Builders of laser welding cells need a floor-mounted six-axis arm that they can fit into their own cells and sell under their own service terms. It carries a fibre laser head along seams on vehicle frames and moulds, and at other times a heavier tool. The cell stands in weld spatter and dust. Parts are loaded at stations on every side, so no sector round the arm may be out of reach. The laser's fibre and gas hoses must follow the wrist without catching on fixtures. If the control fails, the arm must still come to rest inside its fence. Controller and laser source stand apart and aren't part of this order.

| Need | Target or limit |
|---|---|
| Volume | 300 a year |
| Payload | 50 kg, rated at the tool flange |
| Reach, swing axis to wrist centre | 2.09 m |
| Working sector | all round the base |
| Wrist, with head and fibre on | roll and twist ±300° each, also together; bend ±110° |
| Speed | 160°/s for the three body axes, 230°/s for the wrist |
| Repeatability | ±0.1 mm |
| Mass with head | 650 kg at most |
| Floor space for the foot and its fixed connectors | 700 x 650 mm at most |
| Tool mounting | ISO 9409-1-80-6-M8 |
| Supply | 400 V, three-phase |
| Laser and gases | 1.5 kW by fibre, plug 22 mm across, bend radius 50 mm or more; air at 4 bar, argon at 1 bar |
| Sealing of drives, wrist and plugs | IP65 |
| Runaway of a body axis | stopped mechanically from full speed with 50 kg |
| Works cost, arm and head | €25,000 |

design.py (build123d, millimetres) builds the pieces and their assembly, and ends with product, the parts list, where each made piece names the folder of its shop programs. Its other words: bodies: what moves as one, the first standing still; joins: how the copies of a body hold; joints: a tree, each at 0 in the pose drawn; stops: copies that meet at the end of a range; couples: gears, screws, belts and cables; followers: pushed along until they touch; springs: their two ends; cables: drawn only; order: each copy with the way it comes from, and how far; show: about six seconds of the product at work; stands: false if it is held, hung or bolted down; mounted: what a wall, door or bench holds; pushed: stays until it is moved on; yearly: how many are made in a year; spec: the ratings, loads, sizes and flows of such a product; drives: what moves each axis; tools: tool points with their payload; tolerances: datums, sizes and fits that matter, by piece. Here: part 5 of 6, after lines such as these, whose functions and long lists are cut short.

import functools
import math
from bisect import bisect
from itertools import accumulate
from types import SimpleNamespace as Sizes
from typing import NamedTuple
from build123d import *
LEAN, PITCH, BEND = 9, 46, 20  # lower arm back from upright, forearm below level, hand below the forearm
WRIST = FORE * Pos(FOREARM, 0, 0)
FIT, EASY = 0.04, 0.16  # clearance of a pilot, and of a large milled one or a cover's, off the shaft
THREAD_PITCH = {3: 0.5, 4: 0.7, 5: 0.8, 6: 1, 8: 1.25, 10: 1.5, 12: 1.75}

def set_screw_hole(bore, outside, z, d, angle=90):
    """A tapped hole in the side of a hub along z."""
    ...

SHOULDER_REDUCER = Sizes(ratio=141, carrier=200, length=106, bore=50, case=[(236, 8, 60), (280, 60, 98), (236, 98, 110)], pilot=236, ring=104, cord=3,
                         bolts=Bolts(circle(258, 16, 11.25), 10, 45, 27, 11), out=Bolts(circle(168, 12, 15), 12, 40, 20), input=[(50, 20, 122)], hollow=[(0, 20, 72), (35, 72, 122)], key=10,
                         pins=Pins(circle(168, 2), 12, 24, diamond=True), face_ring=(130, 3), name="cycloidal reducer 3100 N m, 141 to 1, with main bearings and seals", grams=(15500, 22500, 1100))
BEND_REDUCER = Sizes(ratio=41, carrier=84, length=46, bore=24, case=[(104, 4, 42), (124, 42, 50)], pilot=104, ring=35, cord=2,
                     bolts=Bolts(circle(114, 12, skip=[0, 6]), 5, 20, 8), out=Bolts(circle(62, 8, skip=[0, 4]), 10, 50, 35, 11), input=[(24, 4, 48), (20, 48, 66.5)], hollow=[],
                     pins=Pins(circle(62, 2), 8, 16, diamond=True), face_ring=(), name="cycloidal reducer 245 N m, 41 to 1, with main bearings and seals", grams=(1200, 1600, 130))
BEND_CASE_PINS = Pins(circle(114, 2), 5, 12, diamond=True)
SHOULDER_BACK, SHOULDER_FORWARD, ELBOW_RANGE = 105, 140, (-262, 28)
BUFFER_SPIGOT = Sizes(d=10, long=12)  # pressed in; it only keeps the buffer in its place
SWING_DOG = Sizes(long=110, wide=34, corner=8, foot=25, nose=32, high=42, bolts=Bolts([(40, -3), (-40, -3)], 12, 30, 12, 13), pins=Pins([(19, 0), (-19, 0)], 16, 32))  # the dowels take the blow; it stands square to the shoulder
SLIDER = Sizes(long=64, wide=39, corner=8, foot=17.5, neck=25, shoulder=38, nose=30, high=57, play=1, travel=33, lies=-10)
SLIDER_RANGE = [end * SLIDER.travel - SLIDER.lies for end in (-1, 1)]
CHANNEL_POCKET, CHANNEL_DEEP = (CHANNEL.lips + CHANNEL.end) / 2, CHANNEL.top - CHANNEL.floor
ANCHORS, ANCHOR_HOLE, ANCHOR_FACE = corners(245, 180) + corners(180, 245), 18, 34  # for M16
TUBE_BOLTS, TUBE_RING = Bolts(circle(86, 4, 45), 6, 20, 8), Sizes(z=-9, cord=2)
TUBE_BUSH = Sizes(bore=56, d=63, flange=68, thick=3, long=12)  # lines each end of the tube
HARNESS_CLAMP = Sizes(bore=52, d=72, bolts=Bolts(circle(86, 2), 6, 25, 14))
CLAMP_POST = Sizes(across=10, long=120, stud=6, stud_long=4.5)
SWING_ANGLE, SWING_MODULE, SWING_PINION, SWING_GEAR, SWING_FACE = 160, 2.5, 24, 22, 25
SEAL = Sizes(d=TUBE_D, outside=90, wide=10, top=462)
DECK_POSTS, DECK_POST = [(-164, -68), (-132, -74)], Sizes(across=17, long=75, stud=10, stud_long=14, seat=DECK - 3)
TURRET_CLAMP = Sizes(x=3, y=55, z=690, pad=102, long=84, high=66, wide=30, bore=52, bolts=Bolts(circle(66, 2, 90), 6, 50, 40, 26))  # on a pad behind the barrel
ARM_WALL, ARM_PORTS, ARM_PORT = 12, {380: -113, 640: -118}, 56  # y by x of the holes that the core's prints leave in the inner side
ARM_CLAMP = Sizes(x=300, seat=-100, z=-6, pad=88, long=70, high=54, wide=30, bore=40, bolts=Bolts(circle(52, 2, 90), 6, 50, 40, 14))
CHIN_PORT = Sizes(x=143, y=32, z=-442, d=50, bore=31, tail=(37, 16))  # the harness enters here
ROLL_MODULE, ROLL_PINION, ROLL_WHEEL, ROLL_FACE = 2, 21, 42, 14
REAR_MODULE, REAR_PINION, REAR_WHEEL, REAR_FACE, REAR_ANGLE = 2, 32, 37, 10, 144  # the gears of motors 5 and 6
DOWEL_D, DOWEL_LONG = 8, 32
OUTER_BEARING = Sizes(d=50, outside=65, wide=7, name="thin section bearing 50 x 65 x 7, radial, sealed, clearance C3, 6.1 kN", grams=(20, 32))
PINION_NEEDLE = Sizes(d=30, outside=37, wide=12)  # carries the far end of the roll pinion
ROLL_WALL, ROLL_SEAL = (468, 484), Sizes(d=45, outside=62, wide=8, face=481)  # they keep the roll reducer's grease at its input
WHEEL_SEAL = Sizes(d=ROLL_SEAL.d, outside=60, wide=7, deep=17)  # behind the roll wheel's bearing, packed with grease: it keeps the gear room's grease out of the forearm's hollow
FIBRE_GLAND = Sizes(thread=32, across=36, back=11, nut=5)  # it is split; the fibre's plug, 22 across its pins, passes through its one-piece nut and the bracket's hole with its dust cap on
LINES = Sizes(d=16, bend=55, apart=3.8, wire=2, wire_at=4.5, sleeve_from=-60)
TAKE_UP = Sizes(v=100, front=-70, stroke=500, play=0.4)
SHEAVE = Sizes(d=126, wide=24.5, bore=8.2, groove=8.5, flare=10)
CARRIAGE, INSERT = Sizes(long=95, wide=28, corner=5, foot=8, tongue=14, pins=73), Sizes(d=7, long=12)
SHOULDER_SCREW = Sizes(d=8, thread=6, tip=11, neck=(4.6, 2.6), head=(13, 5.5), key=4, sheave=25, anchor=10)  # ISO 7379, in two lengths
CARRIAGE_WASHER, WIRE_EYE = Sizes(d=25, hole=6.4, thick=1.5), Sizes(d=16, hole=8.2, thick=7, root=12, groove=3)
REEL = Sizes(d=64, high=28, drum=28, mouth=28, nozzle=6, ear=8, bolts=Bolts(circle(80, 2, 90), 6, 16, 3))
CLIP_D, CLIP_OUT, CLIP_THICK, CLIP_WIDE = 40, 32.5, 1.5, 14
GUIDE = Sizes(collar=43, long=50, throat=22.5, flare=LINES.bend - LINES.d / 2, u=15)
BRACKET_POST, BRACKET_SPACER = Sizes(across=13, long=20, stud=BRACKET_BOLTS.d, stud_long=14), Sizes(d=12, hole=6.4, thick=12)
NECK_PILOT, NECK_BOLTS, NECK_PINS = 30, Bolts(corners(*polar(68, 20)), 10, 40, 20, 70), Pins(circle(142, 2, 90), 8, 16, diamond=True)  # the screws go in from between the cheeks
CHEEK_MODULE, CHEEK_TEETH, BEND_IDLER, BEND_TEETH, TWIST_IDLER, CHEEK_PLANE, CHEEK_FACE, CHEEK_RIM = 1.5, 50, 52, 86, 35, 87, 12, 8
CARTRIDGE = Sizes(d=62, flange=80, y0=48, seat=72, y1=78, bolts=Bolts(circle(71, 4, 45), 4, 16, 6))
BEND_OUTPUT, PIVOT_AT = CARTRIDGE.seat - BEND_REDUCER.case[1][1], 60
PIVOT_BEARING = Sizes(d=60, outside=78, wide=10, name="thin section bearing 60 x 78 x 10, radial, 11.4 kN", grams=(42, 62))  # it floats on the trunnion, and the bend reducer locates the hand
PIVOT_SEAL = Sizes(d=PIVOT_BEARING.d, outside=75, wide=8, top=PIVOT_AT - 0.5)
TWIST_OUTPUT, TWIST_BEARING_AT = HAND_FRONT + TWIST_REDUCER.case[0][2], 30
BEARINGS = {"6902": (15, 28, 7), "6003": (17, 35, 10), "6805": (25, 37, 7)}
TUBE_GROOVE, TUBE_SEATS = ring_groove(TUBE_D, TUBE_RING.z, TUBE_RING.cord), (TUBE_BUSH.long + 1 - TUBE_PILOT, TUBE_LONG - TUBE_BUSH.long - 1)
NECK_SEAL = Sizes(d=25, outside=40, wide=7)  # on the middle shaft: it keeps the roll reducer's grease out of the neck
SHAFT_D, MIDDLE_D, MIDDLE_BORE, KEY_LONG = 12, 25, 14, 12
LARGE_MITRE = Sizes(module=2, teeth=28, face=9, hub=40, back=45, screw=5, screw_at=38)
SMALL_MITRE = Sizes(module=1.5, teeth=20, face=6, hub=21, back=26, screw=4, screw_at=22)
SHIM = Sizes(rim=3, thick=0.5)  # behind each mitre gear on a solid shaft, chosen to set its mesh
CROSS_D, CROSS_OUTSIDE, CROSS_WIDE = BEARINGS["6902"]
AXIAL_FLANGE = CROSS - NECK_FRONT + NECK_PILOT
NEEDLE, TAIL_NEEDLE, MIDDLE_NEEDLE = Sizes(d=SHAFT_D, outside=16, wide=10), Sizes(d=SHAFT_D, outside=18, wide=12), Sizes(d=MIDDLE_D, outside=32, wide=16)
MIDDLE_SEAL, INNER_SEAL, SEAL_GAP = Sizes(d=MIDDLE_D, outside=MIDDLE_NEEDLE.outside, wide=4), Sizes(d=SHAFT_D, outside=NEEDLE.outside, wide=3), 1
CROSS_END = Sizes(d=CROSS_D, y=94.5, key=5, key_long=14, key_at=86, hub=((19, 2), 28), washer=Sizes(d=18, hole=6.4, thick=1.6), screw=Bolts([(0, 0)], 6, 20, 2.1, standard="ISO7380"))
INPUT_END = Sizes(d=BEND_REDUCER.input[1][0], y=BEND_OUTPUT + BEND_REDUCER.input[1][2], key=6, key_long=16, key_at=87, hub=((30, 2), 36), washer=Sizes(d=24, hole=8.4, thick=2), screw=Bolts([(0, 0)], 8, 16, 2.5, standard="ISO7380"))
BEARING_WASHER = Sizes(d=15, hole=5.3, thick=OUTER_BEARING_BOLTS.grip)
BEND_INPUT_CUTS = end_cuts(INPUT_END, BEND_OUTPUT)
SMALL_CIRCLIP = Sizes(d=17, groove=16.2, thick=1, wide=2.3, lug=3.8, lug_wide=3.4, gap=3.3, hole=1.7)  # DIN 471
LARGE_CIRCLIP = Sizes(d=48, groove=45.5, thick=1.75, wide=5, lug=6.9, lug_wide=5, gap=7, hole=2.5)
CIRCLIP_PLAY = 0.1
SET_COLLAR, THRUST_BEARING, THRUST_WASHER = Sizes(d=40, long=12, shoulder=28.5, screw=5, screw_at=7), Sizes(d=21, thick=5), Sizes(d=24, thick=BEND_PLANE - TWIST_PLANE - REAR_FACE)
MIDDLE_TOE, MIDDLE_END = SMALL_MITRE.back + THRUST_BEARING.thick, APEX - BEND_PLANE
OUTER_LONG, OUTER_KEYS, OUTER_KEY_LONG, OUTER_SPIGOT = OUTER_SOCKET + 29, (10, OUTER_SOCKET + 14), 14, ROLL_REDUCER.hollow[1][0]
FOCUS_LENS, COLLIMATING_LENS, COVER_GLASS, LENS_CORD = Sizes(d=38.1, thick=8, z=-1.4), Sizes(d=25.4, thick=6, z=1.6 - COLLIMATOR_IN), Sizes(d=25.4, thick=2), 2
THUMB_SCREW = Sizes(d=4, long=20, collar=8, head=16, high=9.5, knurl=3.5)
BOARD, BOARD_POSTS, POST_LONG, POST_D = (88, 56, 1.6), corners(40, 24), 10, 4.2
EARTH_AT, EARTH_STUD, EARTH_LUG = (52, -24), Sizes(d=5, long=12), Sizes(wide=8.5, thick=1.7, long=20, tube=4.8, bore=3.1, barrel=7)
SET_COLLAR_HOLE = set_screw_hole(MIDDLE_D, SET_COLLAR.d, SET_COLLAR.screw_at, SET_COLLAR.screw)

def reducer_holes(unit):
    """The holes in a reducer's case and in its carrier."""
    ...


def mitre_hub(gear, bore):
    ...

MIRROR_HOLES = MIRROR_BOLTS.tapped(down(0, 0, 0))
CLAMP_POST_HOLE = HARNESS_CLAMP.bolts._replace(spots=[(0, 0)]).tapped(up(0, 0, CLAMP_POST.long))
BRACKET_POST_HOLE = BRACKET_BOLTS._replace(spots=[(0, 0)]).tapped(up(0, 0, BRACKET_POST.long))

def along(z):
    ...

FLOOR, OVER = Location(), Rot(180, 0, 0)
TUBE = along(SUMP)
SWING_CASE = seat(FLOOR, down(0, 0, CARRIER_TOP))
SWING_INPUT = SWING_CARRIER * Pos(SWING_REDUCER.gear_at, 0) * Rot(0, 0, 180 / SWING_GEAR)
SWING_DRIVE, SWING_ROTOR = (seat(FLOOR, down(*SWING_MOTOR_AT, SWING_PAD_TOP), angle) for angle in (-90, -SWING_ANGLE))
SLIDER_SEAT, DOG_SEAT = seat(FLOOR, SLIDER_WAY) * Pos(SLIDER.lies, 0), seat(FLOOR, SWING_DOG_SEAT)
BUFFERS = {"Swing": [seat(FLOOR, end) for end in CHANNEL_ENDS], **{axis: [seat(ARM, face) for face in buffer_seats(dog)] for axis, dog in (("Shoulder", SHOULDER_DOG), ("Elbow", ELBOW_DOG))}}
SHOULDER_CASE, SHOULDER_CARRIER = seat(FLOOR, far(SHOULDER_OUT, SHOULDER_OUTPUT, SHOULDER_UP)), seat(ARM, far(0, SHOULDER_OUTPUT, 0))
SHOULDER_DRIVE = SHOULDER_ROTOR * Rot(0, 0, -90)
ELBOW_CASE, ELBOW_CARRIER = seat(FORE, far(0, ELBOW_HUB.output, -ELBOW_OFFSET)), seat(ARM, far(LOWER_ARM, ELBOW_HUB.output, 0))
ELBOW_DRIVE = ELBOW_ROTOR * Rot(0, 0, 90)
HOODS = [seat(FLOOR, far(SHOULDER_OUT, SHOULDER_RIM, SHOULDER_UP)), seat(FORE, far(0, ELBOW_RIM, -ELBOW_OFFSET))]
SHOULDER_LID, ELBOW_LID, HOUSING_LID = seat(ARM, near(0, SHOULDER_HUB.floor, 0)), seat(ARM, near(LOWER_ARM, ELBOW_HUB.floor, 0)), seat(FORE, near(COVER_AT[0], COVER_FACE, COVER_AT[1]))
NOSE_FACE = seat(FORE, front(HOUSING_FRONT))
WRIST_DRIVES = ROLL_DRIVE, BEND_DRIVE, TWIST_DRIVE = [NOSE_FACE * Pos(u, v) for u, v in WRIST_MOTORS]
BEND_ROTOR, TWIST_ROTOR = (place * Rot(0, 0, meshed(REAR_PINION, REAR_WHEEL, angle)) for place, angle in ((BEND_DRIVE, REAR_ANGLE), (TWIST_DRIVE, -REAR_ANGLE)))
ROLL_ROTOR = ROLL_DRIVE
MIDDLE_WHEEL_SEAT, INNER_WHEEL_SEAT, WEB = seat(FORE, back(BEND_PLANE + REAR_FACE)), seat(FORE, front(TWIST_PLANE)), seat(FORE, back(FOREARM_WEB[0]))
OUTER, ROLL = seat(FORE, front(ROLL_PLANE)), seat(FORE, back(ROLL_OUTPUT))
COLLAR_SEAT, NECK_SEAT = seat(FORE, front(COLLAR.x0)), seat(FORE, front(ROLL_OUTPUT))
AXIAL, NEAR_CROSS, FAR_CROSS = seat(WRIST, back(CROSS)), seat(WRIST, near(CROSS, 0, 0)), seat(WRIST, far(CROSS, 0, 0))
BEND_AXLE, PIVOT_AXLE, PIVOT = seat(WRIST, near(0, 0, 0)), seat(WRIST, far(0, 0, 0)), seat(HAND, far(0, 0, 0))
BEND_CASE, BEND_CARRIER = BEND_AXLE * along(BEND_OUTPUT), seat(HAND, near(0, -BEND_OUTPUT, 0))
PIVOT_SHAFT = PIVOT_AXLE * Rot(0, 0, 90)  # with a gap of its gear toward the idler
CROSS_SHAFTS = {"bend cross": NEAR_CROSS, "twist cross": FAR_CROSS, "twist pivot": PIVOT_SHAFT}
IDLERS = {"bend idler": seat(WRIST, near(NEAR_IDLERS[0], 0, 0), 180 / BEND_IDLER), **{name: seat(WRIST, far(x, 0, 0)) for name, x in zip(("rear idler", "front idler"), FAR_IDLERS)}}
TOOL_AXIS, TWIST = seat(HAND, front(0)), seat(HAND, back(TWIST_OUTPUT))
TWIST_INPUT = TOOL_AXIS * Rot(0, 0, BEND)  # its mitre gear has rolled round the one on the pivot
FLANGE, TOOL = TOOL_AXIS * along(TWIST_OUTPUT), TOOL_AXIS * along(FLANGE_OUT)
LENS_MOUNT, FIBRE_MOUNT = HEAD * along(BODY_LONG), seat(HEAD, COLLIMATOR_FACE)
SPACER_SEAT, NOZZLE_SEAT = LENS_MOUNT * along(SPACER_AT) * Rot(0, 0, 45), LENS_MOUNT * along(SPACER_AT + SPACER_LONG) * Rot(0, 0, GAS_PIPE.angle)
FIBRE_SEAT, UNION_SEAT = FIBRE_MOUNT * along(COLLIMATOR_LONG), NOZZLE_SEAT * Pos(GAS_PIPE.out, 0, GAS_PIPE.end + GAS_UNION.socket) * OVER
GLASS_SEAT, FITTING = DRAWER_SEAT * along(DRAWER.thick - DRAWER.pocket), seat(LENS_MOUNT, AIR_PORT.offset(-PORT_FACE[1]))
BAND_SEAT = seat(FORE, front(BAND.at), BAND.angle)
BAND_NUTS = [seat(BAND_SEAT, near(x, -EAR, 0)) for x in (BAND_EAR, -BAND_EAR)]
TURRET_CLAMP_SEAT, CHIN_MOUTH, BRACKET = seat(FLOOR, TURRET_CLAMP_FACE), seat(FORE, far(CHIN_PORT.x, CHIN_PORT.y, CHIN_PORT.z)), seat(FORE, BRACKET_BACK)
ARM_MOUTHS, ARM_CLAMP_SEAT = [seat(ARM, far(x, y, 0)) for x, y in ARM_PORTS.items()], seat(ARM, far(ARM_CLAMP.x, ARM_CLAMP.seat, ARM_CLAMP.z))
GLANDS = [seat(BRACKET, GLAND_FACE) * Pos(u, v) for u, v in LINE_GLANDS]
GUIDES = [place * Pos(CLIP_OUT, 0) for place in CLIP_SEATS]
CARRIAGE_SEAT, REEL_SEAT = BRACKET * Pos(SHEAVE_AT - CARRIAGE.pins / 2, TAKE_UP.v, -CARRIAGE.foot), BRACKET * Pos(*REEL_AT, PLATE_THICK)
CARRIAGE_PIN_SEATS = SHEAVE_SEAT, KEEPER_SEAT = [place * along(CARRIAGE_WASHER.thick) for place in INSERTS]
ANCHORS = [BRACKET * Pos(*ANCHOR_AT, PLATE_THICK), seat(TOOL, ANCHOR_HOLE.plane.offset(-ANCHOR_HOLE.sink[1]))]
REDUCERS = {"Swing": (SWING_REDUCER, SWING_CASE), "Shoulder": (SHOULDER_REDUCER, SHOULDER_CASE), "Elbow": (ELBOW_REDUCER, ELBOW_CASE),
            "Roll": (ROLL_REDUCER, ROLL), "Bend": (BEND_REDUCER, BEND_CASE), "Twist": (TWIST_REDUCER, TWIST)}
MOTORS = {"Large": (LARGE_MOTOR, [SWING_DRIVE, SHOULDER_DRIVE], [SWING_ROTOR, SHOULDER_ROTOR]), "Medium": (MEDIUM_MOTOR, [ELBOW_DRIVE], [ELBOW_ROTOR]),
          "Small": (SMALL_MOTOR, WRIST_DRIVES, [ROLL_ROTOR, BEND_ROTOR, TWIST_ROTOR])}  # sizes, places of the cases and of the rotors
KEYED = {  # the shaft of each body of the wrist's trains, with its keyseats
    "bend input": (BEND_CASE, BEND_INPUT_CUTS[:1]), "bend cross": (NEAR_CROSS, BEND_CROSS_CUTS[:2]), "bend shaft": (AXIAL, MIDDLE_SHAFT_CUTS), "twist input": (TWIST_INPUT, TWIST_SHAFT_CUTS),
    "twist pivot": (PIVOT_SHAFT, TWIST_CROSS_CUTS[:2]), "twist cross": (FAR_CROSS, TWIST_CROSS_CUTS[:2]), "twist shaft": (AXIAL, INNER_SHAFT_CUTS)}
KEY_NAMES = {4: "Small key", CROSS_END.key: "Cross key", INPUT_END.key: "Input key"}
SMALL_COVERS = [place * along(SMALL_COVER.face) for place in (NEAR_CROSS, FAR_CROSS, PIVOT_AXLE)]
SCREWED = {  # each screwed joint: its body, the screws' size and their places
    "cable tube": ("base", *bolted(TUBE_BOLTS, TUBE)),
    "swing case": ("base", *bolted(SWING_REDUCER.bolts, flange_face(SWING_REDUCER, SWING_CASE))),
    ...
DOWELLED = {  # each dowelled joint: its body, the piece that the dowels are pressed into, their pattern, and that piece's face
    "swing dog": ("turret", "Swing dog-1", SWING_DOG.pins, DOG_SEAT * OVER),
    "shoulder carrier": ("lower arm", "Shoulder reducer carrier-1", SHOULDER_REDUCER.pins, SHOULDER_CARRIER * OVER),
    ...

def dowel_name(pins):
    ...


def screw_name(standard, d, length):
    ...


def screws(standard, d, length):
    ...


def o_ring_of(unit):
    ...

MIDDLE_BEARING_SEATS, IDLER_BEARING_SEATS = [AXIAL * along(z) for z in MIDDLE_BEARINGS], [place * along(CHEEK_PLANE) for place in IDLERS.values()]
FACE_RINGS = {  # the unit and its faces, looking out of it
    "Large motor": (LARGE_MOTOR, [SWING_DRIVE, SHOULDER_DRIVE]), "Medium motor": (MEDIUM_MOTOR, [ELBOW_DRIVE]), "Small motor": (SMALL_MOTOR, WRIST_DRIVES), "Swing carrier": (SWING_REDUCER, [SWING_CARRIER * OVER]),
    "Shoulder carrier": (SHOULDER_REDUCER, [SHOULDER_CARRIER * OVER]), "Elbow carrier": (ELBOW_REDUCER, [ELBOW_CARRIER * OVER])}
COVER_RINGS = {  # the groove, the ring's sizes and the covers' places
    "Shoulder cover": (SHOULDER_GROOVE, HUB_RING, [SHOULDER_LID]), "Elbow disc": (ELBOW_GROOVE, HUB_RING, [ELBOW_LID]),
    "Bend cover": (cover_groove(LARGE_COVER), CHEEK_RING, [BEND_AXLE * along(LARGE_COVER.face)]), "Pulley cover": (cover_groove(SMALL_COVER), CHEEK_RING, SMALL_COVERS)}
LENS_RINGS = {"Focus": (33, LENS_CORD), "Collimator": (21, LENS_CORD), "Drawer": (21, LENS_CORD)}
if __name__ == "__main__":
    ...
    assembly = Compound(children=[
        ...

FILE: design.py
        *screws("ISO4762", 4, 8),  # Cap screw M4x8
        *screws("ISO4762", 3, 6),  # Cap screw M3x6
        *screws("ISO7380", 8, 16),  # Button screw M8x16
        *screws("ISO7380", 6, 20),  # Button screw M6x20
        *screws("ISO7380", 5, 12),  # Button screw M5x12
        *screws("ISO7380", 4, 12),  # Button screw M4x12
        *screws("ISO10642", 5, 16),  # Countersunk screw M5x16
        *screws("ISO4026", 10, 10),  # Set screw M10x10
        *screws("ISO4026", 8, 8),  # Set screw M8x8
        *screws("ISO4026", 5, 8),  # Set screw M5x8
        *screws("ISO4026", 4, 4),  # Set screw M4x4
    ])


# ================================================================== the product
def many(name, *numbers):
    return [f"{name}-{n}" for n in numbers]


def one(*names):
    return [f"{name}-1" for name in names]


def numbered(table, name_of):
    """The copies in each row of a table, counted through by name."""
    count, rows = {}, {}
    for row, places in table.items():
        name = name_of(row)
        first = count.get(name, 0)
        count[name] = first + len(places)
        rows[row] = many(name, *range(first + 1, count[name] + 1))
    return rows


SCREWS = numbered({joint: row[2] for joint, row in SCREWED.items()}, lambda joint: screw_name(*SCREWED[joint][1]))
KEY_COPIES = numbered({(owner, n): [cut] for owner, (_, cuts) in KEYED.items() for n, cut in enumerate(cuts)}, lambda row: KEY_NAMES[KEYED[row[0]][1][row[1]].width])
KEYS_OF = {owner: [KEY_COPIES[owner, n][0] for n in range(len(cuts))] for owner, (_, cuts) in KEYED.items()}
DOWELS = numbered({joint: row[2].spots for joint, row in DOWELLED.items()}, lambda joint: dowel_name(DOWELLED[joint][2]))


def spot(place, x=0, y=0, z=0):
    return [round(v, 3) + 0 for v in (place * Pos(x, y, z)).position]


def way(place, x=0, y=0, z=1):
    return [round(v, 6) + 0 for v in (place * Pos(x, y, z)).position - place.position]


def made(material, finish, *names):
    return {name: {"folder": name.lower().replace(" ", "_"), "material": material, "finish": finish} for name in names}


def bought(name, material=None, finish=None, grams=None, threads=None):
    return {key: value for key, value in dict(bought=name, material=material, finish=finish, grams=grams, threads=threads).items() if value}


def tapped(*cuts):
    return [{"male": False, "d": cut.d, "pitch": THREAD_PITCH[cut.d], "from": spot(cut.plane.location, u, v), "to": spot(cut.plane.location, u, v, -cut.thread)} for cut in cuts if cut.thread for u, v in cut.spots]


def stud(d, long, neck=0):
    return [{"male": True, "d": d, "pitch": THREAD_PITCH[d], "from": [0, 0, -neck], "to": [0, 0, -long]}]


def o_ring(bore, cord, material="rubber NBR"):
    return bought(f"ORING {bore:g}x{cord}", material)


def gland_thread(d, male, long):
    return [{"male": male, "d": d, "pitch": 1.5, "from": [0, 0, 0], "to": [0, 0, long]}]


def motor_pieces(size, motor):
    parts = (("case", "aluminium", "black paint"), ("stator", "copper", "copper"), ("rotor", "steel", "steel"), ("brake", "steel", "black paint"), ("encoder", "PBT-GF30", "#2a62b8 plastic"), ("seal", "rubber FKM", "black rubber"))
    return {f"{size} motor {part}": bought(motor.name, material, finish, grams) for (part, material, finish), grams in zip(parts, motor.grams)}


def reducer_pieces(axis, unit):
    holes = [*([cut] for cut in reducer_holes(unit)), BEND_INPUT_CUTS[1:] * (unit is BEND_REDUCER)]
    finishes = (WHITE if axis in ("Swing", "Shoulder", "Elbow", "Twist") else "steel", "steel", "steel")
    return {**{f"{axis} reducer {part}": bought(unit.name, "hardened steel", finish, grams, tapped(*cuts)) for part, finish, grams, cuts in zip(("case", "carrier", "input"), finishes, unit.grams, holes)},
            f"{axis} O-ring": o_ring(*o_ring_of(unit))}


def mitre_piece(gear, bore, grams):
    return bought(f"mitre gear module {gear.module}, {gear.teeth} teeth, bore {bore}, keyway, hardened and lapped", "hardened steel", "blackened steel", grams, tapped(set_screw_hole(bore, mitre_hub(gear, bore), gear.screw_at, gear.screw)))


def needle_piece(needle, rating, grams):
    return bought(f"needle roller bearing in a drawn cup, {needle.d} x {needle.outside} x {needle.wide}, {rating} kN", "bearing steel", "bright steel", grams)


def seal_piece(seal, rubber, grams):
    return bought(f"rotary shaft seal {seal.d} x {seal.outside} x {seal.wide}, type A, {rubber.lower()}", f"rubber {rubber}", "black rubber", grams)


def screw_piece(standard, d, length, finish="zinc steel"):
    return bought(f"{standard} M{d}x{length}" + " 12.9" * (standard == "ISO4762"), finish=finish)


def rings(name, *numbers):
    return many(f"{name} bearing inner", *numbers) + many(f"{name} bearing outer", *numbers)


def motor_of(size, n, parts=("case", "stator", "rotor", "brake", "encoder", "seal")):
    return [f"{size} motor {part}-{n}" for part in parts]


def reducer_of(axis):
    return [f"{axis} reducer {part}-1" for part in ("case", "carrier", "input")]


WHITE, BLACK, FIXED = "#ebe9e0 paint", "black paint", ("case", "stator", "brake", "encoder", "seal")
PIECES = {
    **made("ductile iron", WHITE, "Base", "Turret", "Lower arm"),
    **made("aluminium A356", WHITE, "Motor hood", "Elbow housing", "Forearm", "Wrist body", "Tilting housing"),
    **made("aluminium 6061-T6", WHITE, "Shoulder cover", "Motor plate", "Collar", "Wrist neck", "Bend cover", "Pulley cover"),
    **made("aluminium 6061-T6", BLACK, "Housing cover"), **made("steel C45", BLACK, "Elbow disc"),
    **made("aluminium 6061-T6", "black anodised", "Lens barrel"),
    **made("aluminium 6061-T6", "aluminium", "Axial cartridge", "Cross cartridge", "Head adapter", "Head plate", "Head body", "Collimator", "Glass drawer", "Slotted spacer", "Bearing retainer"),
    **made("steel C45", "steel", "Cable tube", "Outer shaft", "Bend cross shaft", "Twist cross shaft", "Twist shaft", "Trunnion", "Tool flange", "Idler pin"),
    **made("hardened shaft steel", "steel", "Inner shaft", "Middle shaft"),
    **made("case-hardening steel 16MnCr5", "steel", "Swing pinion", "Roll pinion", "Roll wheel", "Motor pinion", "Middle wheel", "Inner wheel", "Cheek gear", "Bend gear", "Bend idler", "Twist idler"),
    **made("steel DC01", WHITE, "Connector plate"), **made("aluminium 5052-H32", "aluminium", "Line bracket"), **made("copper", "copper", "Gas nozzle"), **made("stainless steel 304", "steel", "Gas pipe"), **made("FR4", "green", "Battery board"),
    **made("steel DC01", WHITE, "Battery cover"), **made("alloy steel 42CrMo4", WHITE, "Swing dog"), **made("alloy steel 42CrMo4", "steel", "Stop slider"),
    **made("aluminium 1050-H14", "aluminium", "Swing buffer", "Shoulder buffer", "Elbow buffer"), **made("steel C45", "steel", "Cross spacer"),
    **made("acetal (POM)", "black plastic", "Line carriage", "Line sheave", "Line guide"),
    **{name: piece for size, (motor, *_) in MOTORS.items() for name, piece in motor_pieces(size, motor).items()},
    **{name: piece for axis, (unit, _) in REDUCERS.items() for name, piece in reducer_pieces(axis, unit).items()},
    **{f"{name} bearing {ring}": bought("deep-groove ball bearing {}, {} x {} x {}, sealed, clearance C3".format(size, *BEARINGS[size]), "bearing steel", "ground steel", grams)
       for name, size, *weights in (("Cross", "6902", 5, 11), ("Middle", "6805", 8, 14), ("Idler", "6003", 13, 26), ("Twist", "6003", 13, 26)) for ring, grams in zip(("inner", "outer"), weights)},
    **{f"{name} bearing {ring}": bought(unit.name, "bearing steel", "ground steel", grams) for name, unit in (("Wheel", OUTER_BEARING), ("Pivot", PIVOT_BEARING)) for ring, grams in zip(("inner", "outer"), unit.grams)},
    "Needle bearing": needle_piece(NEEDLE, 4.8, 4.6), "Tail needle bearing": needle_piece(TAIL_NEEDLE, 6.5, 9),
    "Middle needle bearing": needle_piece(MIDDLE_NEEDLE, 15.6, 27), "Pinion needle bearing": needle_piece(PINION_NEEDLE, 12.1, 23),
    "Thrust bearing": bought(f"thrust ball bearing {SHAFT_D} x {THRUST_BEARING.d} x {THRUST_BEARING.thick}, 1.9 kN", "bearing steel", "bright steel", 6),
    "Thrust washer": bought(f"sintered bronze thrust washer {SHAFT_D} x {THRUST_WASHER.d} x {THRUST_WASHER.thick}", "sintered bronze", "bronze", 4.6),
    **{name: bought(f"shim washer DIN 988 {d} x {d + 2 * SHIM.rim} x {SHIM.thick}", "steel", "bright steel", grams) for name, d, grams in (("Shim", SHAFT_D, 0.55), ("Large shim", CROSS_D, 0.67))},
    **{f"{size} circlip": bought(f"shaft circlip DIN 471 {clip.d} x {clip.thick}, groove {clip.groove} x {clip.thick + CIRCLIP_PLAY:g}", "spring steel", "blackened spring steel", grams)
       for size, clip, grams in (("Small", SMALL_CIRCLIP, 0.833), ("Large", LARGE_CIRCLIP, 7.9))},
    "Hollow mitre gear": mitre_piece(LARGE_MITRE, MIDDLE_D, 173), "Large mitre gear": mitre_piece(LARGE_MITRE, CROSS_D, 165), "Small mitre gear": mitre_piece(SMALL_MITRE, SHAFT_D, 33),
    **{f"{name} washer": bought(f"large washer ISO7093 M{int(washer.hole)}, {washer.d} x {washer.thick}", "steel", "zinc steel", grams)
       for name, washer, grams in (("Bearing", BEARING_WASHER, 1.5), ("End", CROSS_END.washer, 2.8), ("Input", INPUT_END.washer, 6.2))},
    **{f"{name} key": bought(f"parallel key DIN6885 A {width} x {width} x {long}, steel C45", "steel C45", "bright steel", grams)
       for name, width, long, grams in (("Small", 4, KEY_LONG, 1.4), ("Cross", CROSS_END.key, CROSS_END.key_long, 2.5), ("Input", INPUT_END.key, INPUT_END.key_long, 4.2), ("Large", 6, OUTER_KEY_LONG, 3.6))},
    "Set collar": bought("shaft collar with a shoulder for bearings, 25 x 40 x 12, tapped M5", "steel", "blackened steel", 66, tapped(SET_COLLAR_HOLE)),
    "Forearm dowel": bought(f"ISO2338 {DOWEL_D}x{DOWEL_LONG}"),
    **{dowel_name(pins): bought(f"ISO2338 {pins.d}x{pins.length}") for _, _, pins, _ in DOWELLED.values() if not pins.diamond},
    **{dowel_name(pins): bought(f"diamond locating pin {pins.d} p6 x {pins.length}, straight, {pins.d - FIT:g} over its lands, hardened steel", "hardened steel", "ground steel", grams)
       for pins, grams in ((SHOULDER_REDUCER.pins, 17.5), (BEND_REDUCER.pins, 5.2), (BEND_CASE_PINS, 1.5))},
    "Dog dowel": bought(f"hardened dowel pin {SWING_DOG.pins.d} m6 x {SWING_DOG.pins.length}, steel, ISO 8734", "hardened steel", "ground steel", 50),
    "Tube O-ring": o_ring(TUBE_GROOVE[0], TUBE_RING.cord),
    **{f"{name} O-ring": o_ring(*unit.face_ring) for name, (unit, _) in FACE_RINGS.items()},
    **{f"{name} O-ring": o_ring(groove[0], ring.cord) for name, (groove, ring, _) in COVER_RINGS.items()},
    **{f"{name} O-ring": o_ring(*sizes, "rubber FKM") for name, sizes in LENS_RINGS.items()},
    "Lip seal": seal_piece(SEAL, "NBR", 38), "Roll seal": seal_piece(ROLL_SEAL, "FKM", 21), "Pivot seal": seal_piece(PIVOT_SEAL, "NBR", 22),
    "Middle seal": seal_piece(MIDDLE_SEAL, "FKM", 2.5), "Inner seal": seal_piece(INNER_SEAL, "FKM", 0.7), "Neck seal": seal_piece(NECK_SEAL, "FKM", 12), "Wheel seal": seal_piece(WHEEL_SEAL, "FKM", 17),
    "Mirror": bought("copper turning mirror 40 mm, 45 degrees, gold coated, 1.5 kW uncooled", "copper", "copper", 800, tapped(MIRROR_HOLES)),
    "Focus lens": bought("fused silica lens 38.1 mm, focal length 175, coated for 1070 nm", "glass", "clear", 21),
    "Collimating lens": bought("fused silica lens 25.4 mm, focal length 50, coated for 1070 nm", "glass", "clear", 7),
    "Cover glass": bought(f"fused silica cover glass {COVER_GLASS.d} x {COVER_GLASS.thick}", "glass", "clear", 2.2),
    "Thumb screw": bought("knurled thumb screw M4 x 20, with collar, head 16 x 9.5", "stainless steel 303", "steel", 9.3, stud(THUMB_SCREW.d, THUMB_SCREW.long)),
    **{f"Fibre {part}": bought("laser fibre connector, 1.5 kW, air-cooled, 16 mm ferrule, with bayonet receiver and interlock contacts", "stainless steel", "steel", grams) for part, grams in (("plug", 95), ("socket", 150))},
    "Push-in union": bought("straight hose connector, push-in, 6 mm to 6 mm, 10 bar", "brass", "nickel", 18),
    "Push-in fitting": bought("straight hose connector, push-in, M5 to 6 mm, 10 bar", "brass", "nickel", 11, stud(5, 4)),
    "Band clamp": bought("two-bolt band clamp, pipe clip 194 mm, 14 x 3", "steel", BLACK, 116),
    "Hose clip": bought(f"P-clip {CLIP_D} mm, band {CLIP_WIDE} wide, rubber-lined steel, M6", "steel", "black rubber", 24), "Band nut": bought("ISO4032 M6"),
    "Bracket post": bought(f"male and female hexagon spacer M8 x {BRACKET_POST.long}, {BRACKET_POST.across} across flats", "steel", "zinc steel", 22, stud(BRACKET_POST.stud, BRACKET_POST.stud_long) + tapped(BRACKET_POST_HOLE)),
    "Bracket spacer": bought(f"aluminium round spacer M6 x {BRACKET_SPACER.thick}, plain, outside {BRACKET_SPACER.d}", "aluminium", "aluminium", 3.1), "Bracket nut": bought("ISO4032 M6"),
    **{name: bought(f"spring balancer reel, constant force 20 N, case {REEL.d} x {REEL.high} with two lugs, 600 mm of wire rope with an eye", *more)
       for name, *more in (("Spring reel", "steel", "black plastic", 280), ("Reel eye", "stainless steel", "steel", 6.1))},
    "Carriage insert": bought(f"INSERT M{SHOULDER_SCREW.thread}x{INSERT.long}"),
    "Carriage washer": bought(f"large or penny washer M6, {CARRIAGE_WASHER.d} x {CARRIAGE_WASHER.thick}, zinc steel", "mild steel", "zinc steel", 5.4),
    **{name: bought(f"shoulder screw {SHOULDER_SCREW.d} x {long}, M{SHOULDER_SCREW.thread}, ISO 7379, 12.9, thread lock", "alloy steel 12.9", "blackened steel", grams, stud(SHOULDER_SCREW.thread, SHOULDER_SCREW.tip, SHOULDER_SCREW.neck[1]))
       for name, long, grams in (("Carriage pin", SHOULDER_SCREW.sheave, 17), ("Anchor pin", SHOULDER_SCREW.anchor, 11.1))},
    "Wire eye": bought(f"round thimble for {LINES.wire} mm wire rope, hole {WIRE_EYE.hole}", "stainless steel", "steel", 6.1),
    "Harness clamp": bought(f"two-bolt flange cable clamp, split, with insert, for a {HARNESS_CLAMP.bore} mm bundle", "PA6-GF30", "black plastic", 52),
    "Clamp post": bought(f"male and female hexagon spacer M6 x {CLAMP_POST.long}, {CLAMP_POST.across} across flats", "steel", "zinc steel", 79, stud(CLAMP_POST.stud, CLAMP_POST.stud_long) + tapped(CLAMP_POST_HOLE)),
    "Tube bush": bought(f"insulating end bush for a conduit of {TUBE_BUSH.d} mm bore", "PA66", "black plastic", 11),
    **{f"{name} clamp": bought(f"block clamp in two halves, with insert, for a {block.bore} mm bundle", "PA6-GF30", "black plastic", grams) for name, block, grams in (("Turret", TURRET_CLAMP, 130), ("Arm", ARM_CLAMP, 95))},
    "Core plug": bought(f"blind rubber plug for a {ARM_PORT} mm hole", "rubber EPDM", "black rubber", 24),
    "Elbow grommet": bought(f"split rubber grommet with a tail, {CHIN_PORT.d} mm hole, {CHIN_PORT.bore} mm bore", "rubber EPDM", "black rubber", 26),
    "Cable tie": bought("nylon harness strap, 4.8 wide, self-locking", "PA66", "black plastic", 1.3),
    "Deck post": bought("male hexagon spacer M10 x 75, 17 across flats", "steel", WHITE, 156, stud(DECK_POST.stud, DECK_POST.stud_long)),
    "Hole plug": bought("ribbed rubber stopper for a 20 mm hole, domed head 28", "rubber EPDM", "#c0281e plastic", 5),
    "Panel socket": bought("heavy-duty connector size 16 B, bulkhead housing with locking levers, keyed modular insert of 40 A and 10 A contacts and earth, 500 V", "aluminium", "grey paint", 310),
    "Gland": bought("GLAND M12"), "Gland nut": bought("gland lock nut M12x1.5", "brass", "nickel", 2, gland_thread(12, False, 3)),
    "Fibre gland": bought(f"split gland for a lead with its plug on, M{FIBRE_GLAND.thread}x1.5, 6.5 mm insert", "PA66", "black plastic", 30, gland_thread(FIBRE_GLAND.thread, True, -FIBRE_GLAND.back)),
    "Fibre gland nut": bought(f"gland lock nut M{FIBRE_GLAND.thread}x1.5", "brass", "nickel", 15, gland_thread(FIBRE_GLAND.thread, False, FIBRE_GLAND.nut)),
    "Earth stud": bought(f"STUD M{EARTH_STUD.d}x{EARTH_STUD.long}"), "Earth lug": bought("bare ring terminal 4 mm2, M5", "copper, tinned", "tin", 1.5), "Earth nut": bought(f"ISO4032 M{EARTH_STUD.d}"),
    "Toothed washer": bought("toothed lock washer DIN 6797 A 5.3", "spring steel", "zinc steel", 0.2),
    "Standoff": bought(f"STANDOFF M3x{POST_LONG}"),
    **{screw_name(*size): screw_piece(*size) for _, size, _ in SCREWED.values()},
    "Cap screw M12x40": screw_piece("ISO4762", 12, 40, WHITE), "Cap screw M12x12": screw_piece("ISO4762", 12, 12, "blackened steel"),
}

BODIES = {
    "base": one("Base", "Swing reducer case"),
    "slider": one("Stop slider"),
    "turret": one("Turret", "Swing reducer carrier", "Shoulder reducer case", "Shoulder O-ring", "Lip seal", "Hole plug", "Motor hood", "Swing carrier O-ring", "Swing dog", "Turret clamp")
              + many("Deck post", 1, 2) + many("Large motor O-ring", 1, 2) + motor_of("Large", 1, FIXED) + motor_of("Large", 2, FIXED),
    "swing gear": one("Swing reducer input"),
    "swing rotor": one("Large motor rotor", "Swing pinion"),
    "shoulder rotor": ["Large motor rotor-2", "Shoulder reducer input-1"],
    "lower arm": one("Lower arm", "Shoulder reducer carrier", "Elbow reducer carrier", "Shoulder cover", "Elbow disc", "Arm clamp") + many("Core plug", 1, 2) + many("Shoulder buffer", 1, 2) + many("Elbow buffer", 1, 2)
                 + one("Shoulder carrier O-ring", "Elbow carrier O-ring", "Shoulder cover O-ring", "Elbow disc O-ring"),
    "elbow rotor": one("Medium motor rotor", "Elbow reducer input"),
    "elbow": one("Elbow housing", "Forearm", "Motor plate", "Housing cover", "Collar", "Elbow grommet", "Elbow reducer case", "Elbow O-ring", "Roll reducer case", "Roll O-ring", "Wheel bearing outer",
                 "Roll seal", "Wheel seal", "Pinion needle bearing", "Line bracket", "Fibre gland", "Fibre gland nut", "Spring reel", "Anchor pin", "Wire eye")
             + ["Motor hood-2", "Cable tie-1", "Medium motor O-ring-1", *motor_of("Medium", 1, FIXED)] + [copy for n in (1, 2, 3) for copy in motor_of("Small", n, (*FIXED, "O-ring"))]
             + [copy for name in ("Band clamp", "Band nut", "Forearm dowel", "Gland", "Gland nut", "Hose clip", "Line guide", "Bracket post", "Bracket spacer") for copy in many(name, 1, 2)]
             + many("Bearing washer", 1, 2, 3) + many("Bracket nut", 1, 2, 3, 4),
    "carriage": one("Line carriage", "Reel eye") + [copy for name in ("insert", "washer", "pin") for copy in many(f"Carriage {name}", 1, 2)],
    "sheave": one("Line sheave"),
    "roll rotor": one("Small motor rotor", "Roll pinion"),
    "roll shaft": one("Outer shaft", "Roll wheel", "Large circlip", "Roll reducer input", "Wheel bearing inner", "Middle needle bearing", "Middle seal") + many("Large key", 1, 2),
    "bend rotor": ["Small motor rotor-2", "Motor pinion-1"],
    "twist rotor": ["Small motor rotor-3", "Motor pinion-2"],
    "wrist": one("Wrist body", "Wrist neck", "Roll reducer carrier", "Bend reducer case", "Bend O-ring", "Axial cartridge", "Bend cover", "Bend cover O-ring", "Pivot bearing outer", "Pivot seal", "Neck seal")
             + [copy for name in ("Pulley cover", "Pulley cover O-ring", "Idler pin", "Idler bearing inner") for copy in many(name, 1, 2, 3)]
             + many("Cross cartridge", 1, 2) + many("Middle bearing outer", 1, 2) + many("Cross bearing outer", 1, 2, 3, 4) + ["Middle seal-2"],
    "bend shaft": one("Middle shaft", "Hollow mitre gear", "Middle wheel", "Set collar", "Tail needle bearing", "Inner seal") + many("Needle bearing", 1, 2) + many("Middle bearing inner", 1, 2),
    "bend cross": one("Bend cross shaft", "Large mitre gear", "Cheek gear", "End washer", "Large shim", "Cross spacer") + many("Cross bearing inner", 1, 2),
    "bend idler": one("Bend idler", "Idler bearing outer"),
    "bend input": one("Bend reducer input", "Bend gear", "Input washer"),
    "twist shaft": one("Inner shaft", "Small mitre gear", "Shim", "Thrust bearing", "Thrust washer", "Inner wheel"),
    "twist cross": ["Twist cross shaft-1", "Small mitre gear-2", "Shim-2", "Cheek gear-2", "End washer-2", "Cross spacer-2"] + many("Cross bearing inner", 3, 4),
    "rear idler": ["Twist idler-1", "Idler bearing outer-2"],
    "front idler": ["Twist idler-2", "Idler bearing outer-3"],
    "hand": one("Tilting housing", "Trunnion", "Bend reducer carrier", "Twist reducer case", "Twist O-ring", "Pivot bearing inner", "Twist bearing outer", "Bearing retainer") + many("Cross bearing outer", 5, 6),
    "twist pivot": ["Twist cross shaft-2", "Small mitre gear-3", "Shim-3", "Cheek gear-3", "End washer-3", "Cross spacer-3"] + many("Cross bearing inner", 5, 6),
    "twist input": one("Twist shaft", "Twist reducer input", "Twist bearing inner", "Small circlip") + ["Small mitre gear-4", "Shim-4"],
    "flange": one("Tool flange", "Twist reducer carrier", "Head adapter", "Head plate", "Head body", "Mirror", "Collimator", "Collimating lens", "Collimator O-ring", "Fibre socket", "Fibre plug", "Lens barrel",
                  "Focus lens", "Focus O-ring", "Glass drawer", "Cover glass", "Drawer O-ring", "Thumb screw", "Slotted spacer", "Gas nozzle", "Gas pipe", "Push-in union", "Push-in fitting") + ["Anchor pin-2", "Wire eye-2"],
}
for table, copies in ((SCREWED, SCREWS), (DOWELLED, DOWELS)):
    for joint, (owner, *_) in table.items():
        BODIES[owner] += copies[joint]
for owner, copies in KEYS_OF.items():
    BODIES[owner] += copies

# The ball bearings on the ground shafting of the middle shaft are push fits with retaining compound
PRESSED = [
    ("Lip seal-1", "Turret-1"), ("Roll seal-1", "Forearm-1"), ("Pivot seal-1", "Wrist body-1"), ("Middle seal-1", "Outer shaft-1"), ("Inner seal-1", "Middle shaft-1"), ("Neck seal-1", "Wrist neck-1"),
    ("Wheel seal-1", "Forearm-1"), ("Middle seal-2", "Axial cartridge-1"),
    ("Hole plug-1", "Turret-1"), ("Earth stud-1", "Connector plate-1"), *((copy, "Line carriage-1") for copy in many("Carriage insert", 1, 2)),
    *((copy, on) for axis, on in zip(BUFFERS, one("Base", "Lower arm", "Lower arm")) for copy in many(f"{axis} buffer", 1, 2)),
    *((copy, "Middle shaft-1") for copy in many("Needle bearing", 1, 2) + one("Tail needle bearing")), ("Middle needle bearing-1", "Outer shaft-1"), ("Pinion needle bearing-1", "Forearm-1"),
    *((copy, piece) for joint, (_, piece, *_) in DOWELLED.items() for copy in DOWELS[joint]), *((copy, "Cable tube-1") for copy in many("Tube bush", 1, 2)),
    *((copy, "Motor plate-1") for copy in many("Forearm dowel", 1, 2)), *((copy, "Battery cover-1") for copy in many("Standoff", 1, 2, 3, 4)),
    *((copy, "Lower arm-1") for copy in many("Core plug", 1, 2)), ("Elbow grommet-1", "Elbow housing-1"), ("Push-in union-1", "Gas pipe-1"),
    ("Wheel bearing inner-1", "Outer shaft-1"), ("Wheel bearing outer-1", "Forearm-1"), ("Pivot bearing outer-1", "Wrist body-1"),
    ("Twist bearing inner-1", "Twist shaft-1"), ("Twist bearing outer-1", "Tilting housing-1"),
    *((f"Middle bearing {ring}-{n}", on) for ring, on in (("inner", "Middle shaft-1"), ("outer", "Axial cartridge-1")) for n in (1, 2)),
    *((f"Cross bearing {ring}-{2 * k + n}", on) for ring, ons in (("inner", ["Bend cross shaft-1", *many("Twist cross shaft", 1, 2)]), ("outer", [*many("Cross cartridge", 1, 2), "Trunnion-1"])) for k, on in enumerate(ons) for n in (1, 2)),
    *(pair for n, name in enumerate(IDLERS, 1) for pair in ((f"Idler pin-{n}", "Wrist body-1"), (f"Idler bearing outer-{n}", BODIES[name][0]))),
]
JOINED = {"press": PRESSED, "clamp": [*((copy, "Collar-1") for copy in many("Band clamp", 1, 2)), ("Cable tie-1", "Elbow grommet-1"), *((f"Hose clip-{n}", f"Line guide-{n}") for n in (1, 2))],
          "snap": [("Small circlip-1", "Twist shaft-1"), ("Large circlip-1", "Outer shaft-1")], "solder": [("Gas pipe-1", "Gas nozzle-1")]}


def hinge(name, on, moves, place, sense=1, **more):
    return {"name": name, "type": "hinge", "on": on, "moves": moves, "at": spot(place), "axis": way(place, z=sense), **more}

# The main axes, from the pose as drawn: swing ±180, shoulder 105 back and 140 forward of upright, elbow 290 in all, roll ±360, bend ±145, twist ±360.
# With the head on, the controller's interference zone keeps the bend within ±130, and ±125 while the twist turns the fibre and its anchor pin toward the wrist.
# The take-up pays out the head's lines for all of roll and twist, singly or together.
# The controller ends every range; the buffers of axes 1 to 3 are met half a degree beyond.
JOINTS = [
    hinge("swing", "base", "turret", SWING_CASE, -1, range=[-180, 180]),
    hinge("shoulder", "turret", "lower arm", SHOULDER_CASE, range=[LEAN - SHOULDER_BACK, LEAN + SHOULDER_FORWARD]),
    hinge("elbow", "lower arm", "elbow", ELBOW_CASE, range=list(ELBOW_RANGE)),
    hinge("roll", "elbow", "wrist", NECK_SEAT, range=[-360, 360]),
    hinge("bend", "wrist", "hand", BEND_CASE, -1, range=[-145 - BEND, 145 - BEND]),
    hinge("twist", "hand", "flange", FLANGE, range=[-360, 360]),
    *(hinge(body, on, body, place, sense) for body, on, place, sense in (
        ("swing gear", "turret", SWING_INPUT, -1), ("swing rotor", "turret", SWING_DRIVE, -1), ("shoulder rotor", "turret", SHOULDER_DRIVE, -1), ("elbow rotor", "elbow", ELBOW_DRIVE, -1),
        ("roll shaft", "elbow", OUTER, 1), ("roll rotor", "elbow", ROLL_DRIVE, 1), ("bend rotor", "elbow", BEND_DRIVE, 1), ("twist rotor", "elbow", TWIST_DRIVE, 1),
        ("bend shaft", "wrist", AXIAL * along(AXIAL_FLANGE), -1), ("bend cross", "wrist", NEAR_CROSS * along(CARTRIDGE.seat), -1), ("bend input", "wrist", BEND_CASE, -1),
        ("twist shaft", "wrist", AXIAL * along(MIDDLE_TOE), -1), ("twist cross", "wrist", FAR_CROSS * along(CARTRIDGE.seat), 1),
        ("twist pivot", "hand", PIVOT * along(PIVOT_AT), 1), ("twist input", "hand", TOOL_AXIS * along(TWIST_BEARING_AT), 1),
        *((name, "wrist", place, sense) for name, place, sense in zip(IDLERS, IDLER_BEARING_SEATS, (-1, 1, 1))))),
    {"name": "slider", "type": "slide", "on": "base", "moves": "slider", "at": spot(SLIDER_SEAT, z=SLIDER.foot / 2), "axis": way(SLIDER_SEAT, 1, 0, 0), "range": SLIDER_RANGE},
    {"name": "take-up", "type": "slide", "on": "elbow", "moves": "carriage", "at": spot(CARRIAGE_SEAT, z=CARRIAGE.foot), "axis": way(BRACKET, 1, 0, 0), "range": [0, TAKE_UP.stroke], "holds_by": "load"},
    hinge("sheave", "carriage", "sheave", SHEAVE_SEAT * along(SHEAVE.wide / 2)),
]


def reduced(follows, axis, sense=1, against="case"):
    return {"follows": follows, "drive": axis.lower(), "ratio": sense * REDUCERS[axis][0].ratio, "between": one(f"{axis} reducer input", f"{axis} reducer {against}"), "unit": True}


def geared(follows, drive, ratio, *between):
    return {"follows": follows, "drive": drive, "ratio": ratio, "between": list(between)}


COUPLES = [
    reduced("swing gear", "Swing", against="carrier"), geared("swing rotor", "swing gear", -SWING_GEAR / SWING_PINION, "Swing pinion-1", "Swing reducer input-1"),
    reduced("shoulder rotor", "Shoulder", against="carrier"), reduced("elbow rotor", "Elbow", -1, against="carrier"),
    reduced("roll shaft", "Roll", against="carrier"), geared("roll rotor", "roll shaft", -ROLL_WHEEL / ROLL_PINION, "Roll pinion-1", "Roll wheel-1"),
    reduced("bend input", "Bend", against="carrier"), geared("bend idler", "bend input", -BEND_TEETH / BEND_IDLER, "Bend idler-1", "Bend gear-1"),
    geared("bend cross", "bend idler", -BEND_IDLER / CHEEK_TEETH, "Cheek gear-1", "Bend idler-1"), geared("bend shaft", "bend cross", -1, "Hollow mitre gear-1", "Large mitre gear-1"),
    geared("bend rotor", "bend shaft", -REAR_WHEEL / REAR_PINION, "Motor pinion-1", "Middle wheel-1"),
    reduced("twist input", "Twist", against="carrier"), geared("twist pivot", "twist input", -1, "Small mitre gear-3", "Small mitre gear-4"),
    geared("front idler", "twist pivot", -CHEEK_TEETH / TWIST_IDLER, "Twist idler-2", "Cheek gear-3"), geared("rear idler", "front idler", -1, "Twist idler-1", "Twist idler-2"),
    geared("twist cross", "rear idler", -TWIST_IDLER / CHEEK_TEETH, "Cheek gear-2", "Twist idler-1"), geared("twist shaft", "twist cross", 1, "Small mitre gear-1", "Small mitre gear-2"),
    geared("twist rotor", "twist shaft", -REAR_WHEEL / REAR_PINION, "Motor pinion-2", "Inner wheel-1"),
]


def drive(joint, size, n, rated, speed, **more):
    return {"joint": joint, "by": motor_of(size, n, ("stator", "rotor")), "rated": rated, "peak": 2.5 * rated, "speed": speed, "brake": True, **more}


# Rated: within the reducer's rating, and within the motor's torque through its gearing at 80%. The twist motor makes up for the roll as well as the bend
DRIVES = [drive("swing", "Large", 1, 1960, 180), drive("shoulder", "Large", 2, 3100, 180), drive("elbow", "Medium", 1, 1560, 185),
          drive("roll", "Small", 1, 245, 260), drive("bend", "Small", 2, 230, 260, **{"with": "roll"}), drive("twist", "Small", 3, 160, 360, **{"with": "bend"})]


def put(copies, place=None, travel=0, side=(0, 0, 1)):
    """A step of the order: the copies come in from this side of a place."""
    return {"put": [copies] if isinstance(copies, str) else copies, **({"from": way(place, *side), "travel": travel} if travel else {})}


def put_along(copy, place, *moves):
    """A step of several straight moves, from the copy's place outward."""
    return {"put": [copy], "path": [way(place, *move) for move in moves]}


def sprung(copy, how="opened"):
    return {"put": [copy], "in_place": how}


def screw_in(*joints):
    steps = []
    for joint in joints:
        _, (_, _, length), places = SCREWED[joint]
        ways = {}
        for copy, place in zip(SCREWS[joint], places):
            ways.setdefault(tuple(way(place)), []).append(copy)
        steps += [{"put": copies, "from": list(side), "travel": length + 2} for side, copies in ways.items()]
    return steps


def group(name, *steps):
    return {"group": name, "steps": list(steps)}


def pin_in(joint):
    _, _, pins, face = DOWELLED[joint]
    return put(DOWELS[joint], face, pins.length)


BACK, KEY_SIDE = (0, 0, -1), (1, 0, 0)


def cross_group(owner, shaft, sleeve, mitre, shim, spacer, place, first_bearing):
    """A cross shaft with its bearings and its mitre gear, in its sleeve."""
    return group(owner, put(shaft), put(shim, place, 25, BACK), put(KEYS_OF[owner][0], place, 10, KEY_SIDE), put(mitre, place, 40, BACK), *screw_in(f"{owner} mitre"), put(rings("Cross", first_bearing), place, 55),
                 put(spacer, place, 45), put(sleeve, place, 60), put(rings("Cross", first_bearing + 1), place, 30), put(KEYS_OF[owner][1], place, 10, KEY_SIDE))


def gear_on(gear, washer, owner):
    place = KEYED[owner][0]
    return [put(gear, place, 40), put(washer, place, 25), *screw_in(f"{owner} gear")]


def idler_in(owner, n):
    """An idler gets its bearing, goes in by the bend axis's bore and slides along the cheek; then its pin is pressed through it."""
    place = IDLERS[owner]
    to_axis = spot(place.inverse() * WRIST)
    return [group(owner, put(BODIES[owner][0]), put(rings("Idler", n), place, 15, BACK)), put_along(f"@{owner}", place, (0, 0, 1), to_axis, (0, 0, 30)), put(f"Idler pin-{n}", place, 40)]


def neck_screws_in():
    """They go in between the cheeks, from above and from below, and then down their counterbores."""
    places = SCREWED["neck"][2]
    return [put_along(copy, WRIST, (NECK_BOLTS.length + NECK_BOLTS.sunk, 0, 0), (0, 0, math.copysign(60, spot(WRIST.inverse() * place)[2]))) for copy, place in zip(SCREWS["neck"], places)]


def reducer_group(axis, *more):
    return group(f"{axis} reducer", put(reducer_of(axis)), sprung(f"{axis} O-ring-1"), *more)


def motor_group(name, size, n, wheel, place, joint, *more):
    return group(name, put(motor_of(size, n)), *more, put(wheel, place, 70), *screw_in(joint))


def cover_on(name, n, place, travel):
    """A cover gets its O-ring first."""
    return [group(f"{name} {n}", put(f"{name}-{n}"), sprung(f"{name} O-ring-{n}")), put(f"@{name} {n}", place, travel)]


ORDER = [
    put("Base-1"), *screw_in("drain"), put_along("Stop slider-1", FLOOR, (-CHANNEL_POCKET - SLIDER.lies, 0, 0), (0, 0, 45)),
    *(put_along(f"Swing buffer-{n}", place, (0, 0, BUFFER_SPIGOT.long + 1), (35, 0, 0)) for n, place in enumerate(BUFFERS["Swing"], 1)),
    group("tube", put("Cable tube-1"), sprung("Tube O-ring-1"), put("Tube bush-1", TUBE, 15, BACK), put("Tube bush-2", TUBE, 15)), put("@tube", TUBE, 100), *screw_in("cable tube"),
    reducer_group("Swing", put("Swing carrier O-ring-1", SWING_CASE, 10, BACK)),
    group("swing dog", put("Swing dog-1"), pin_in("swing dog")),
    group("turret", put("Turret-1"), put("Lip seal-1", SWING_CASE, 80), put("@Swing reducer", SWING_CASE, 90), *screw_in("swing carrier"), put("@swing dog", DOG_SEAT, 100), *screw_in("swing dog")),
    put("@turret", FLOOR, 200), *screw_in("swing case"),
    motor_group("swing motor", "Large", 1, "Swing pinion-1", SWING_ROTOR, "swing pinion", put("Large motor O-ring-1", SWING_DRIVE, 60)), put("@swing motor", FLOOR, 80), *screw_in("swing motor", "swing fill"),
    put("Turret clamp-1", FLOOR, 60), *screw_in("turret clamp"), put(many("Deck post", 1, 2), FLOOR, 30), put("Hole plug-1", FLOOR, 20, KEY_SIDE),
    reducer_group("Shoulder", put("Shoulder carrier O-ring-1", SHOULDER_CASE, 10, BACK), pin_in("shoulder carrier")), put("@Shoulder reducer", SHOULDER_CASE, 60, BACK), *screw_in("shoulder case"),
    group("shoulder motor", put(motor_of("Large", 2)), put("Large motor O-ring-2", SHOULDER_DRIVE, 60)),
    put("@shoulder motor", SHOULDER_CASE, 150), *screw_in("shoulder motor"), put("Motor hood-1", HOODS[0], 140), *screw_in("shoulder hood", "shoulder fill"),
    group("lower arm", put("Lower arm-1"), *(put(f"{axis} buffer-{n}", place, BUFFER_SPIGOT.long + 2) for axis in ("Shoulder", "Elbow") for n, place in enumerate(BUFFERS[axis], 1))),
    put("@lower arm", SHOULDER_LID, 70), *screw_in("shoulder carrier"), *cover_on("Shoulder cover", 1, SHOULDER_LID, 50), *screw_in("shoulder cover"),
    put(many("Core plug", 1, 2), ARM_CLAMP_SEAT, 30), put("Arm clamp-1", ARM_CLAMP_SEAT, 20), *screw_in("arm clamp"),

    reducer_group("Elbow", put("Elbow carrier O-ring-1", ELBOW_CASE, 10, BACK), pin_in("elbow carrier")), group("elbow motor", put(motor_of("Medium", 1)), put("Medium motor O-ring-1", ELBOW_DRIVE, 60)),
    group("elbow", put("Elbow housing-1"), put("Elbow grommet-1", CHIN_MOUTH, 30), sprung("Cable tie-1", "tied"), put("@Elbow reducer", ELBOW_LID, 60), *screw_in("elbow case"),
          put("@elbow motor", ELBOW_CASE, 170), *screw_in("elbow motor", "elbow fill", "crown")),
    put("@elbow", ELBOW_CASE, 60), *cover_on("Elbow disc", 1, ELBOW_LID, 60), *screw_in("elbow carrier", "arm plugs"),

    group("inner shaft", put("Inner shaft-1"), put("Thrust bearing-1", AXIAL, 25, BACK), put("Shim-1", AXIAL, 20, BACK), put(KEYS_OF["twist shaft"][0], AXIAL, 10, KEY_SIDE),
          put("Small mitre gear-1", AXIAL, 20, BACK), *screw_in("twist shaft mitre")),
    group("axial cartridge", put("Axial cartridge-1"), put("Middle seal-2", AXIAL, 20, BACK)),
    group("shafts", put("Middle shaft-1"), put("Inner seal-1", AXIAL, 20, BACK), put("Needle bearing-1", AXIAL, 15, BACK), put("Needle bearing-2", AXIAL, 125), put("Tail needle bearing-1", AXIAL, 15), put(rings("Middle", 1), AXIAL, 30, BACK),
          put("@axial cartridge", AXIAL, 600), put(rings("Middle", 2), AXIAL, 550), put("Set collar-1", AXIAL, 550), *screw_in("set collar"),
          put(KEYS_OF["bend shaft"][0], AXIAL, 10, KEY_SIDE), put("Hollow mitre gear-1", AXIAL, 30, BACK), *screw_in("middle mitre"), put("@inner shaft", AXIAL, 650, BACK)),
    cross_group("bend cross", "Bend cross shaft-1", "Cross cartridge-1", "Large mitre gear-1", "Large shim-1", "Cross spacer-1", NEAR_CROSS, 1),
    cross_group("twist cross", "Twist cross shaft-1", "Cross cartridge-2", "Small mitre gear-2", "Shim-2", "Cross spacer-2", FAR_CROSS, 3),
    cross_group("twist pivot", "Twist cross shaft-2", "Trunnion-1", "Small mitre gear-3", "Shim-3", "Cross spacer-3", PIVOT_SHAFT, 5),
    group("twist shaft", put("Twist shaft-1"), put(rings("Twist", 1), TOOL_AXIS, 90), put("Small circlip-1", TOOL_AXIS, 80), put("Shim-4", TOOL_AXIS, 20, BACK), put(KEYS_OF["twist input"], TWIST_INPUT, 10, KEY_SIDE),
          put("Small mitre gear-4", TOOL_AXIS, 20, BACK), *screw_in("twist input mitre")),
    reducer_group("Twist", pin_in("twist carrier")), reducer_group("Bend", put(KEYS_OF["bend input"], BEND_CASE, 10, KEY_SIDE)),
    group("hand", put("Tilting housing-1"), pin_in("bend carrier"), put("@twist shaft", TOOL_AXIS, 120), put("Bearing retainer-1", TOOL_AXIS, 90), *screw_in("retainer"),
          put("@Twist reducer", TOOL_AXIS, 40), *screw_in("twist case", "hand ports")),
    group("wrist", put("Wrist body-1"), put("@shafts", AXIAL, 110), *screw_in("axial cartridge"), put("@bend cross", NEAR_CROSS, 100), put("@twist cross", FAR_CROSS, 100), *screw_in("cross cartridges"),
          put("Pivot seal-1", PIVOT, 60), put(rings("Pivot", 1), PIVOT, 50), *(step for n, name in enumerate(IDLERS, 1) for step in idler_in(name, n)), pin_in("bend case"),
          put("@hand", TOOL_AXIS, 200), put("@Bend reducer", BEND_CASE, 90), *screw_in("bend case", "bend carrier"), put("@twist pivot", PIVOT, 100), *screw_in("trunnion"),
          *gear_on("Bend gear-1", "Input washer-1", "bend input"), *(step for n, owner in enumerate(CROSS_SHAFTS, 1) for step in gear_on(f"Cheek gear-{n}", f"End washer-{n}", owner)),
          *cover_on("Bend cover", 1, BEND_AXLE, 10), *(step for n, place in enumerate(SMALL_COVERS, 1) for step in cover_on("Pulley cover", n, place, 10)), *screw_in("bend cover", "pulley covers", "wrist ports")),

    group("outer shaft", put("Outer shaft-1"), put(rings("Wheel", 1), OUTER, 35, BACK), put("Middle seal-1", OUTER, 25, BACK), put("Middle needle bearing-1", OUTER, 20, BACK), put("Large key-1", OUTER, 10, KEY_SIDE)),
    reducer_group("Roll"), group("neck", put("Wrist neck-1"), put("Neck seal-1", NECK_SEAT, 15, BACK)),
    *(motor_group(f"{axis} motor", "Small", n, pinion, place, f"{axis} pinion", put(f"Small motor O-ring-{n}", place, 40))
      for n, (axis, pinion, place) in enumerate((("roll", "Roll pinion-1", ROLL_ROTOR), ("bend", "Motor pinion-1", BEND_ROTOR), ("twist", "Motor pinion-2", TWIST_ROTOR)), 1)),
    group("motor plate", put("Motor plate-1"), put(many("Forearm dowel", 1, 2), NOSE_FACE, 30)),
    *(group(f"guide {n}", put(f"Line guide-{n}"), put(f"Hose clip-{n}", place, GUIDE.long)) for n, place in enumerate(GUIDES, 1)),
    group("carriage", put("Line carriage-1"), put(many("Carriage insert", 1, 2), BRACKET, 14)),
    group("line bracket", put("Line bracket-1"), put(many("Gland", 1, 2), GLANDS[0], 12), put(many("Gland nut", 1, 2), GLANDS[0], 10, BACK), put("Fibre gland-1", GLANDS[0], 12), put("Fibre gland nut-1", GLANDS[0], 10, BACK),
          put("Wire eye-1", BRACKET, 10), put("Anchor pin-1", BRACKET, 16), put("Bracket nut-1", BRACKET, 12, BACK),
          put("Bracket spacer-1", BRACKET, 10), put("@guide 2", BRACKET, 30), *screw_in("bracket clip"), put("Bracket nut-2", BRACKET, 12, BACK),
          put("@carriage", BRACKET, 10, BACK), put(many("Carriage washer", 1, 2), BRACKET, 10),
          put(one("Spring reel", "Reel eye"), BRACKET, 10), *screw_in("reel"), put(many("Bracket nut", 3, 4), BRACKET, 12, BACK), put("Line sheave-1", BRACKET, 30), put(many("Carriage pin", 1, 2), BRACKET, 40)),
    group("forearm", put("Forearm-1"), put("Roll seal-1", NECK_SEAT, 75), put("Wheel seal-1", WEB, 90), put("Pinion needle bearing-1", WEB, 85), put("@outer shaft", WEB, 380), put(many("Bearing washer", 1, 2, 3), WEB, 70), *screw_in("wheel bearing"),
          put_along("Large key-2", OUTER, (6, 0, 0), (0, 0, 50)), put("Roll wheel-1", WEB, 70), put("Large circlip-1", WEB, 50), put("@Roll reducer", NECK_SEAT, 60), *screw_in("roll case"),
          put("Collar-1", NECK_SEAT, 100), *screw_in("collar"), put("@neck", NECK_SEAT, 30), *screw_in("roll carrier"), pin_in("neck"), put("@wrist", NECK_SEAT, 600), *neck_screws_in(),
          put(KEYS_OF["bend shaft"][1], AXIAL, 6, KEY_SIDE), put("Middle wheel-1", AXIAL, 60), put("Thrust washer-1", AXIAL, 25), put(KEYS_OF["twist shaft"][1], AXIAL, 6, KEY_SIDE), put("Inner wheel-1", AXIAL, 40),
          *screw_in("middle wheel", "inner wheel", "forearm ports"), put("@motor plate", AXIAL, 20),
          put("@roll motor", AXIAL, 100), put("@bend motor", AXIAL, 50), put("@twist motor", AXIAL, 50), *screw_in("wrist motors")),
    put("@forearm", NOSE_FACE, 200), *(put(copy, NOSE_FACE, 62) for copy in SCREWS["forearm"]),
    put("Motor hood-2", HOODS[1], 140), *screw_in("elbow hood"), put("Housing cover-1", HOUSING_LID, 10), *screw_in("housing cover"),
    put("Band clamp-1", BAND_SEAT, 110, (0, 1, 0)), put("Band clamp-2", BAND_SEAT, 110, (0, -1, 0)), put("@guide 1", BAND_SEAT, 40, (0, 1, 0)), *screw_in("band"), put(many("Band nut", 1, 2), BAND_NUTS[0], 20),
    put(many("Bracket post", 1, 2), BRACKET, 16), put("Bracket spacer-2", BRACKET, 10), put("@line bracket", BRACKET, 20), *screw_in("line bracket", "bracket stay"),

    put("Tool flange-1", TOOL, 10), *screw_in("twist carrier"), pin_in("tool"), put("Head adapter-1", TOOL, 15), *screw_in("adapter"), put("Wire eye-2", ANCHORS[1], 10), put("Anchor pin-2", ANCHORS[1], 16),
    group("drawer", put("Glass drawer-1"), *(put(copy, GLASS_SEAT, 10) for copy in one("Cover glass", "Drawer O-ring"))),
    group("lens barrel", put("Lens barrel-1"), *(put(copy, LENS_MOUNT, 15, BACK) for copy in one("Focus lens", "Focus O-ring"))),
    group("collimator", put("Collimator-1"), *(put(copy, FIBRE_MOUNT, 12, BACK) for copy in one("Collimating lens", "Collimator O-ring"))),
    group("nozzle", put("Gas nozzle-1"), put("Gas pipe-1", NOZZLE_SEAT, 10, KEY_SIDE), put("Push-in union-1", UNION_SEAT, 20)),
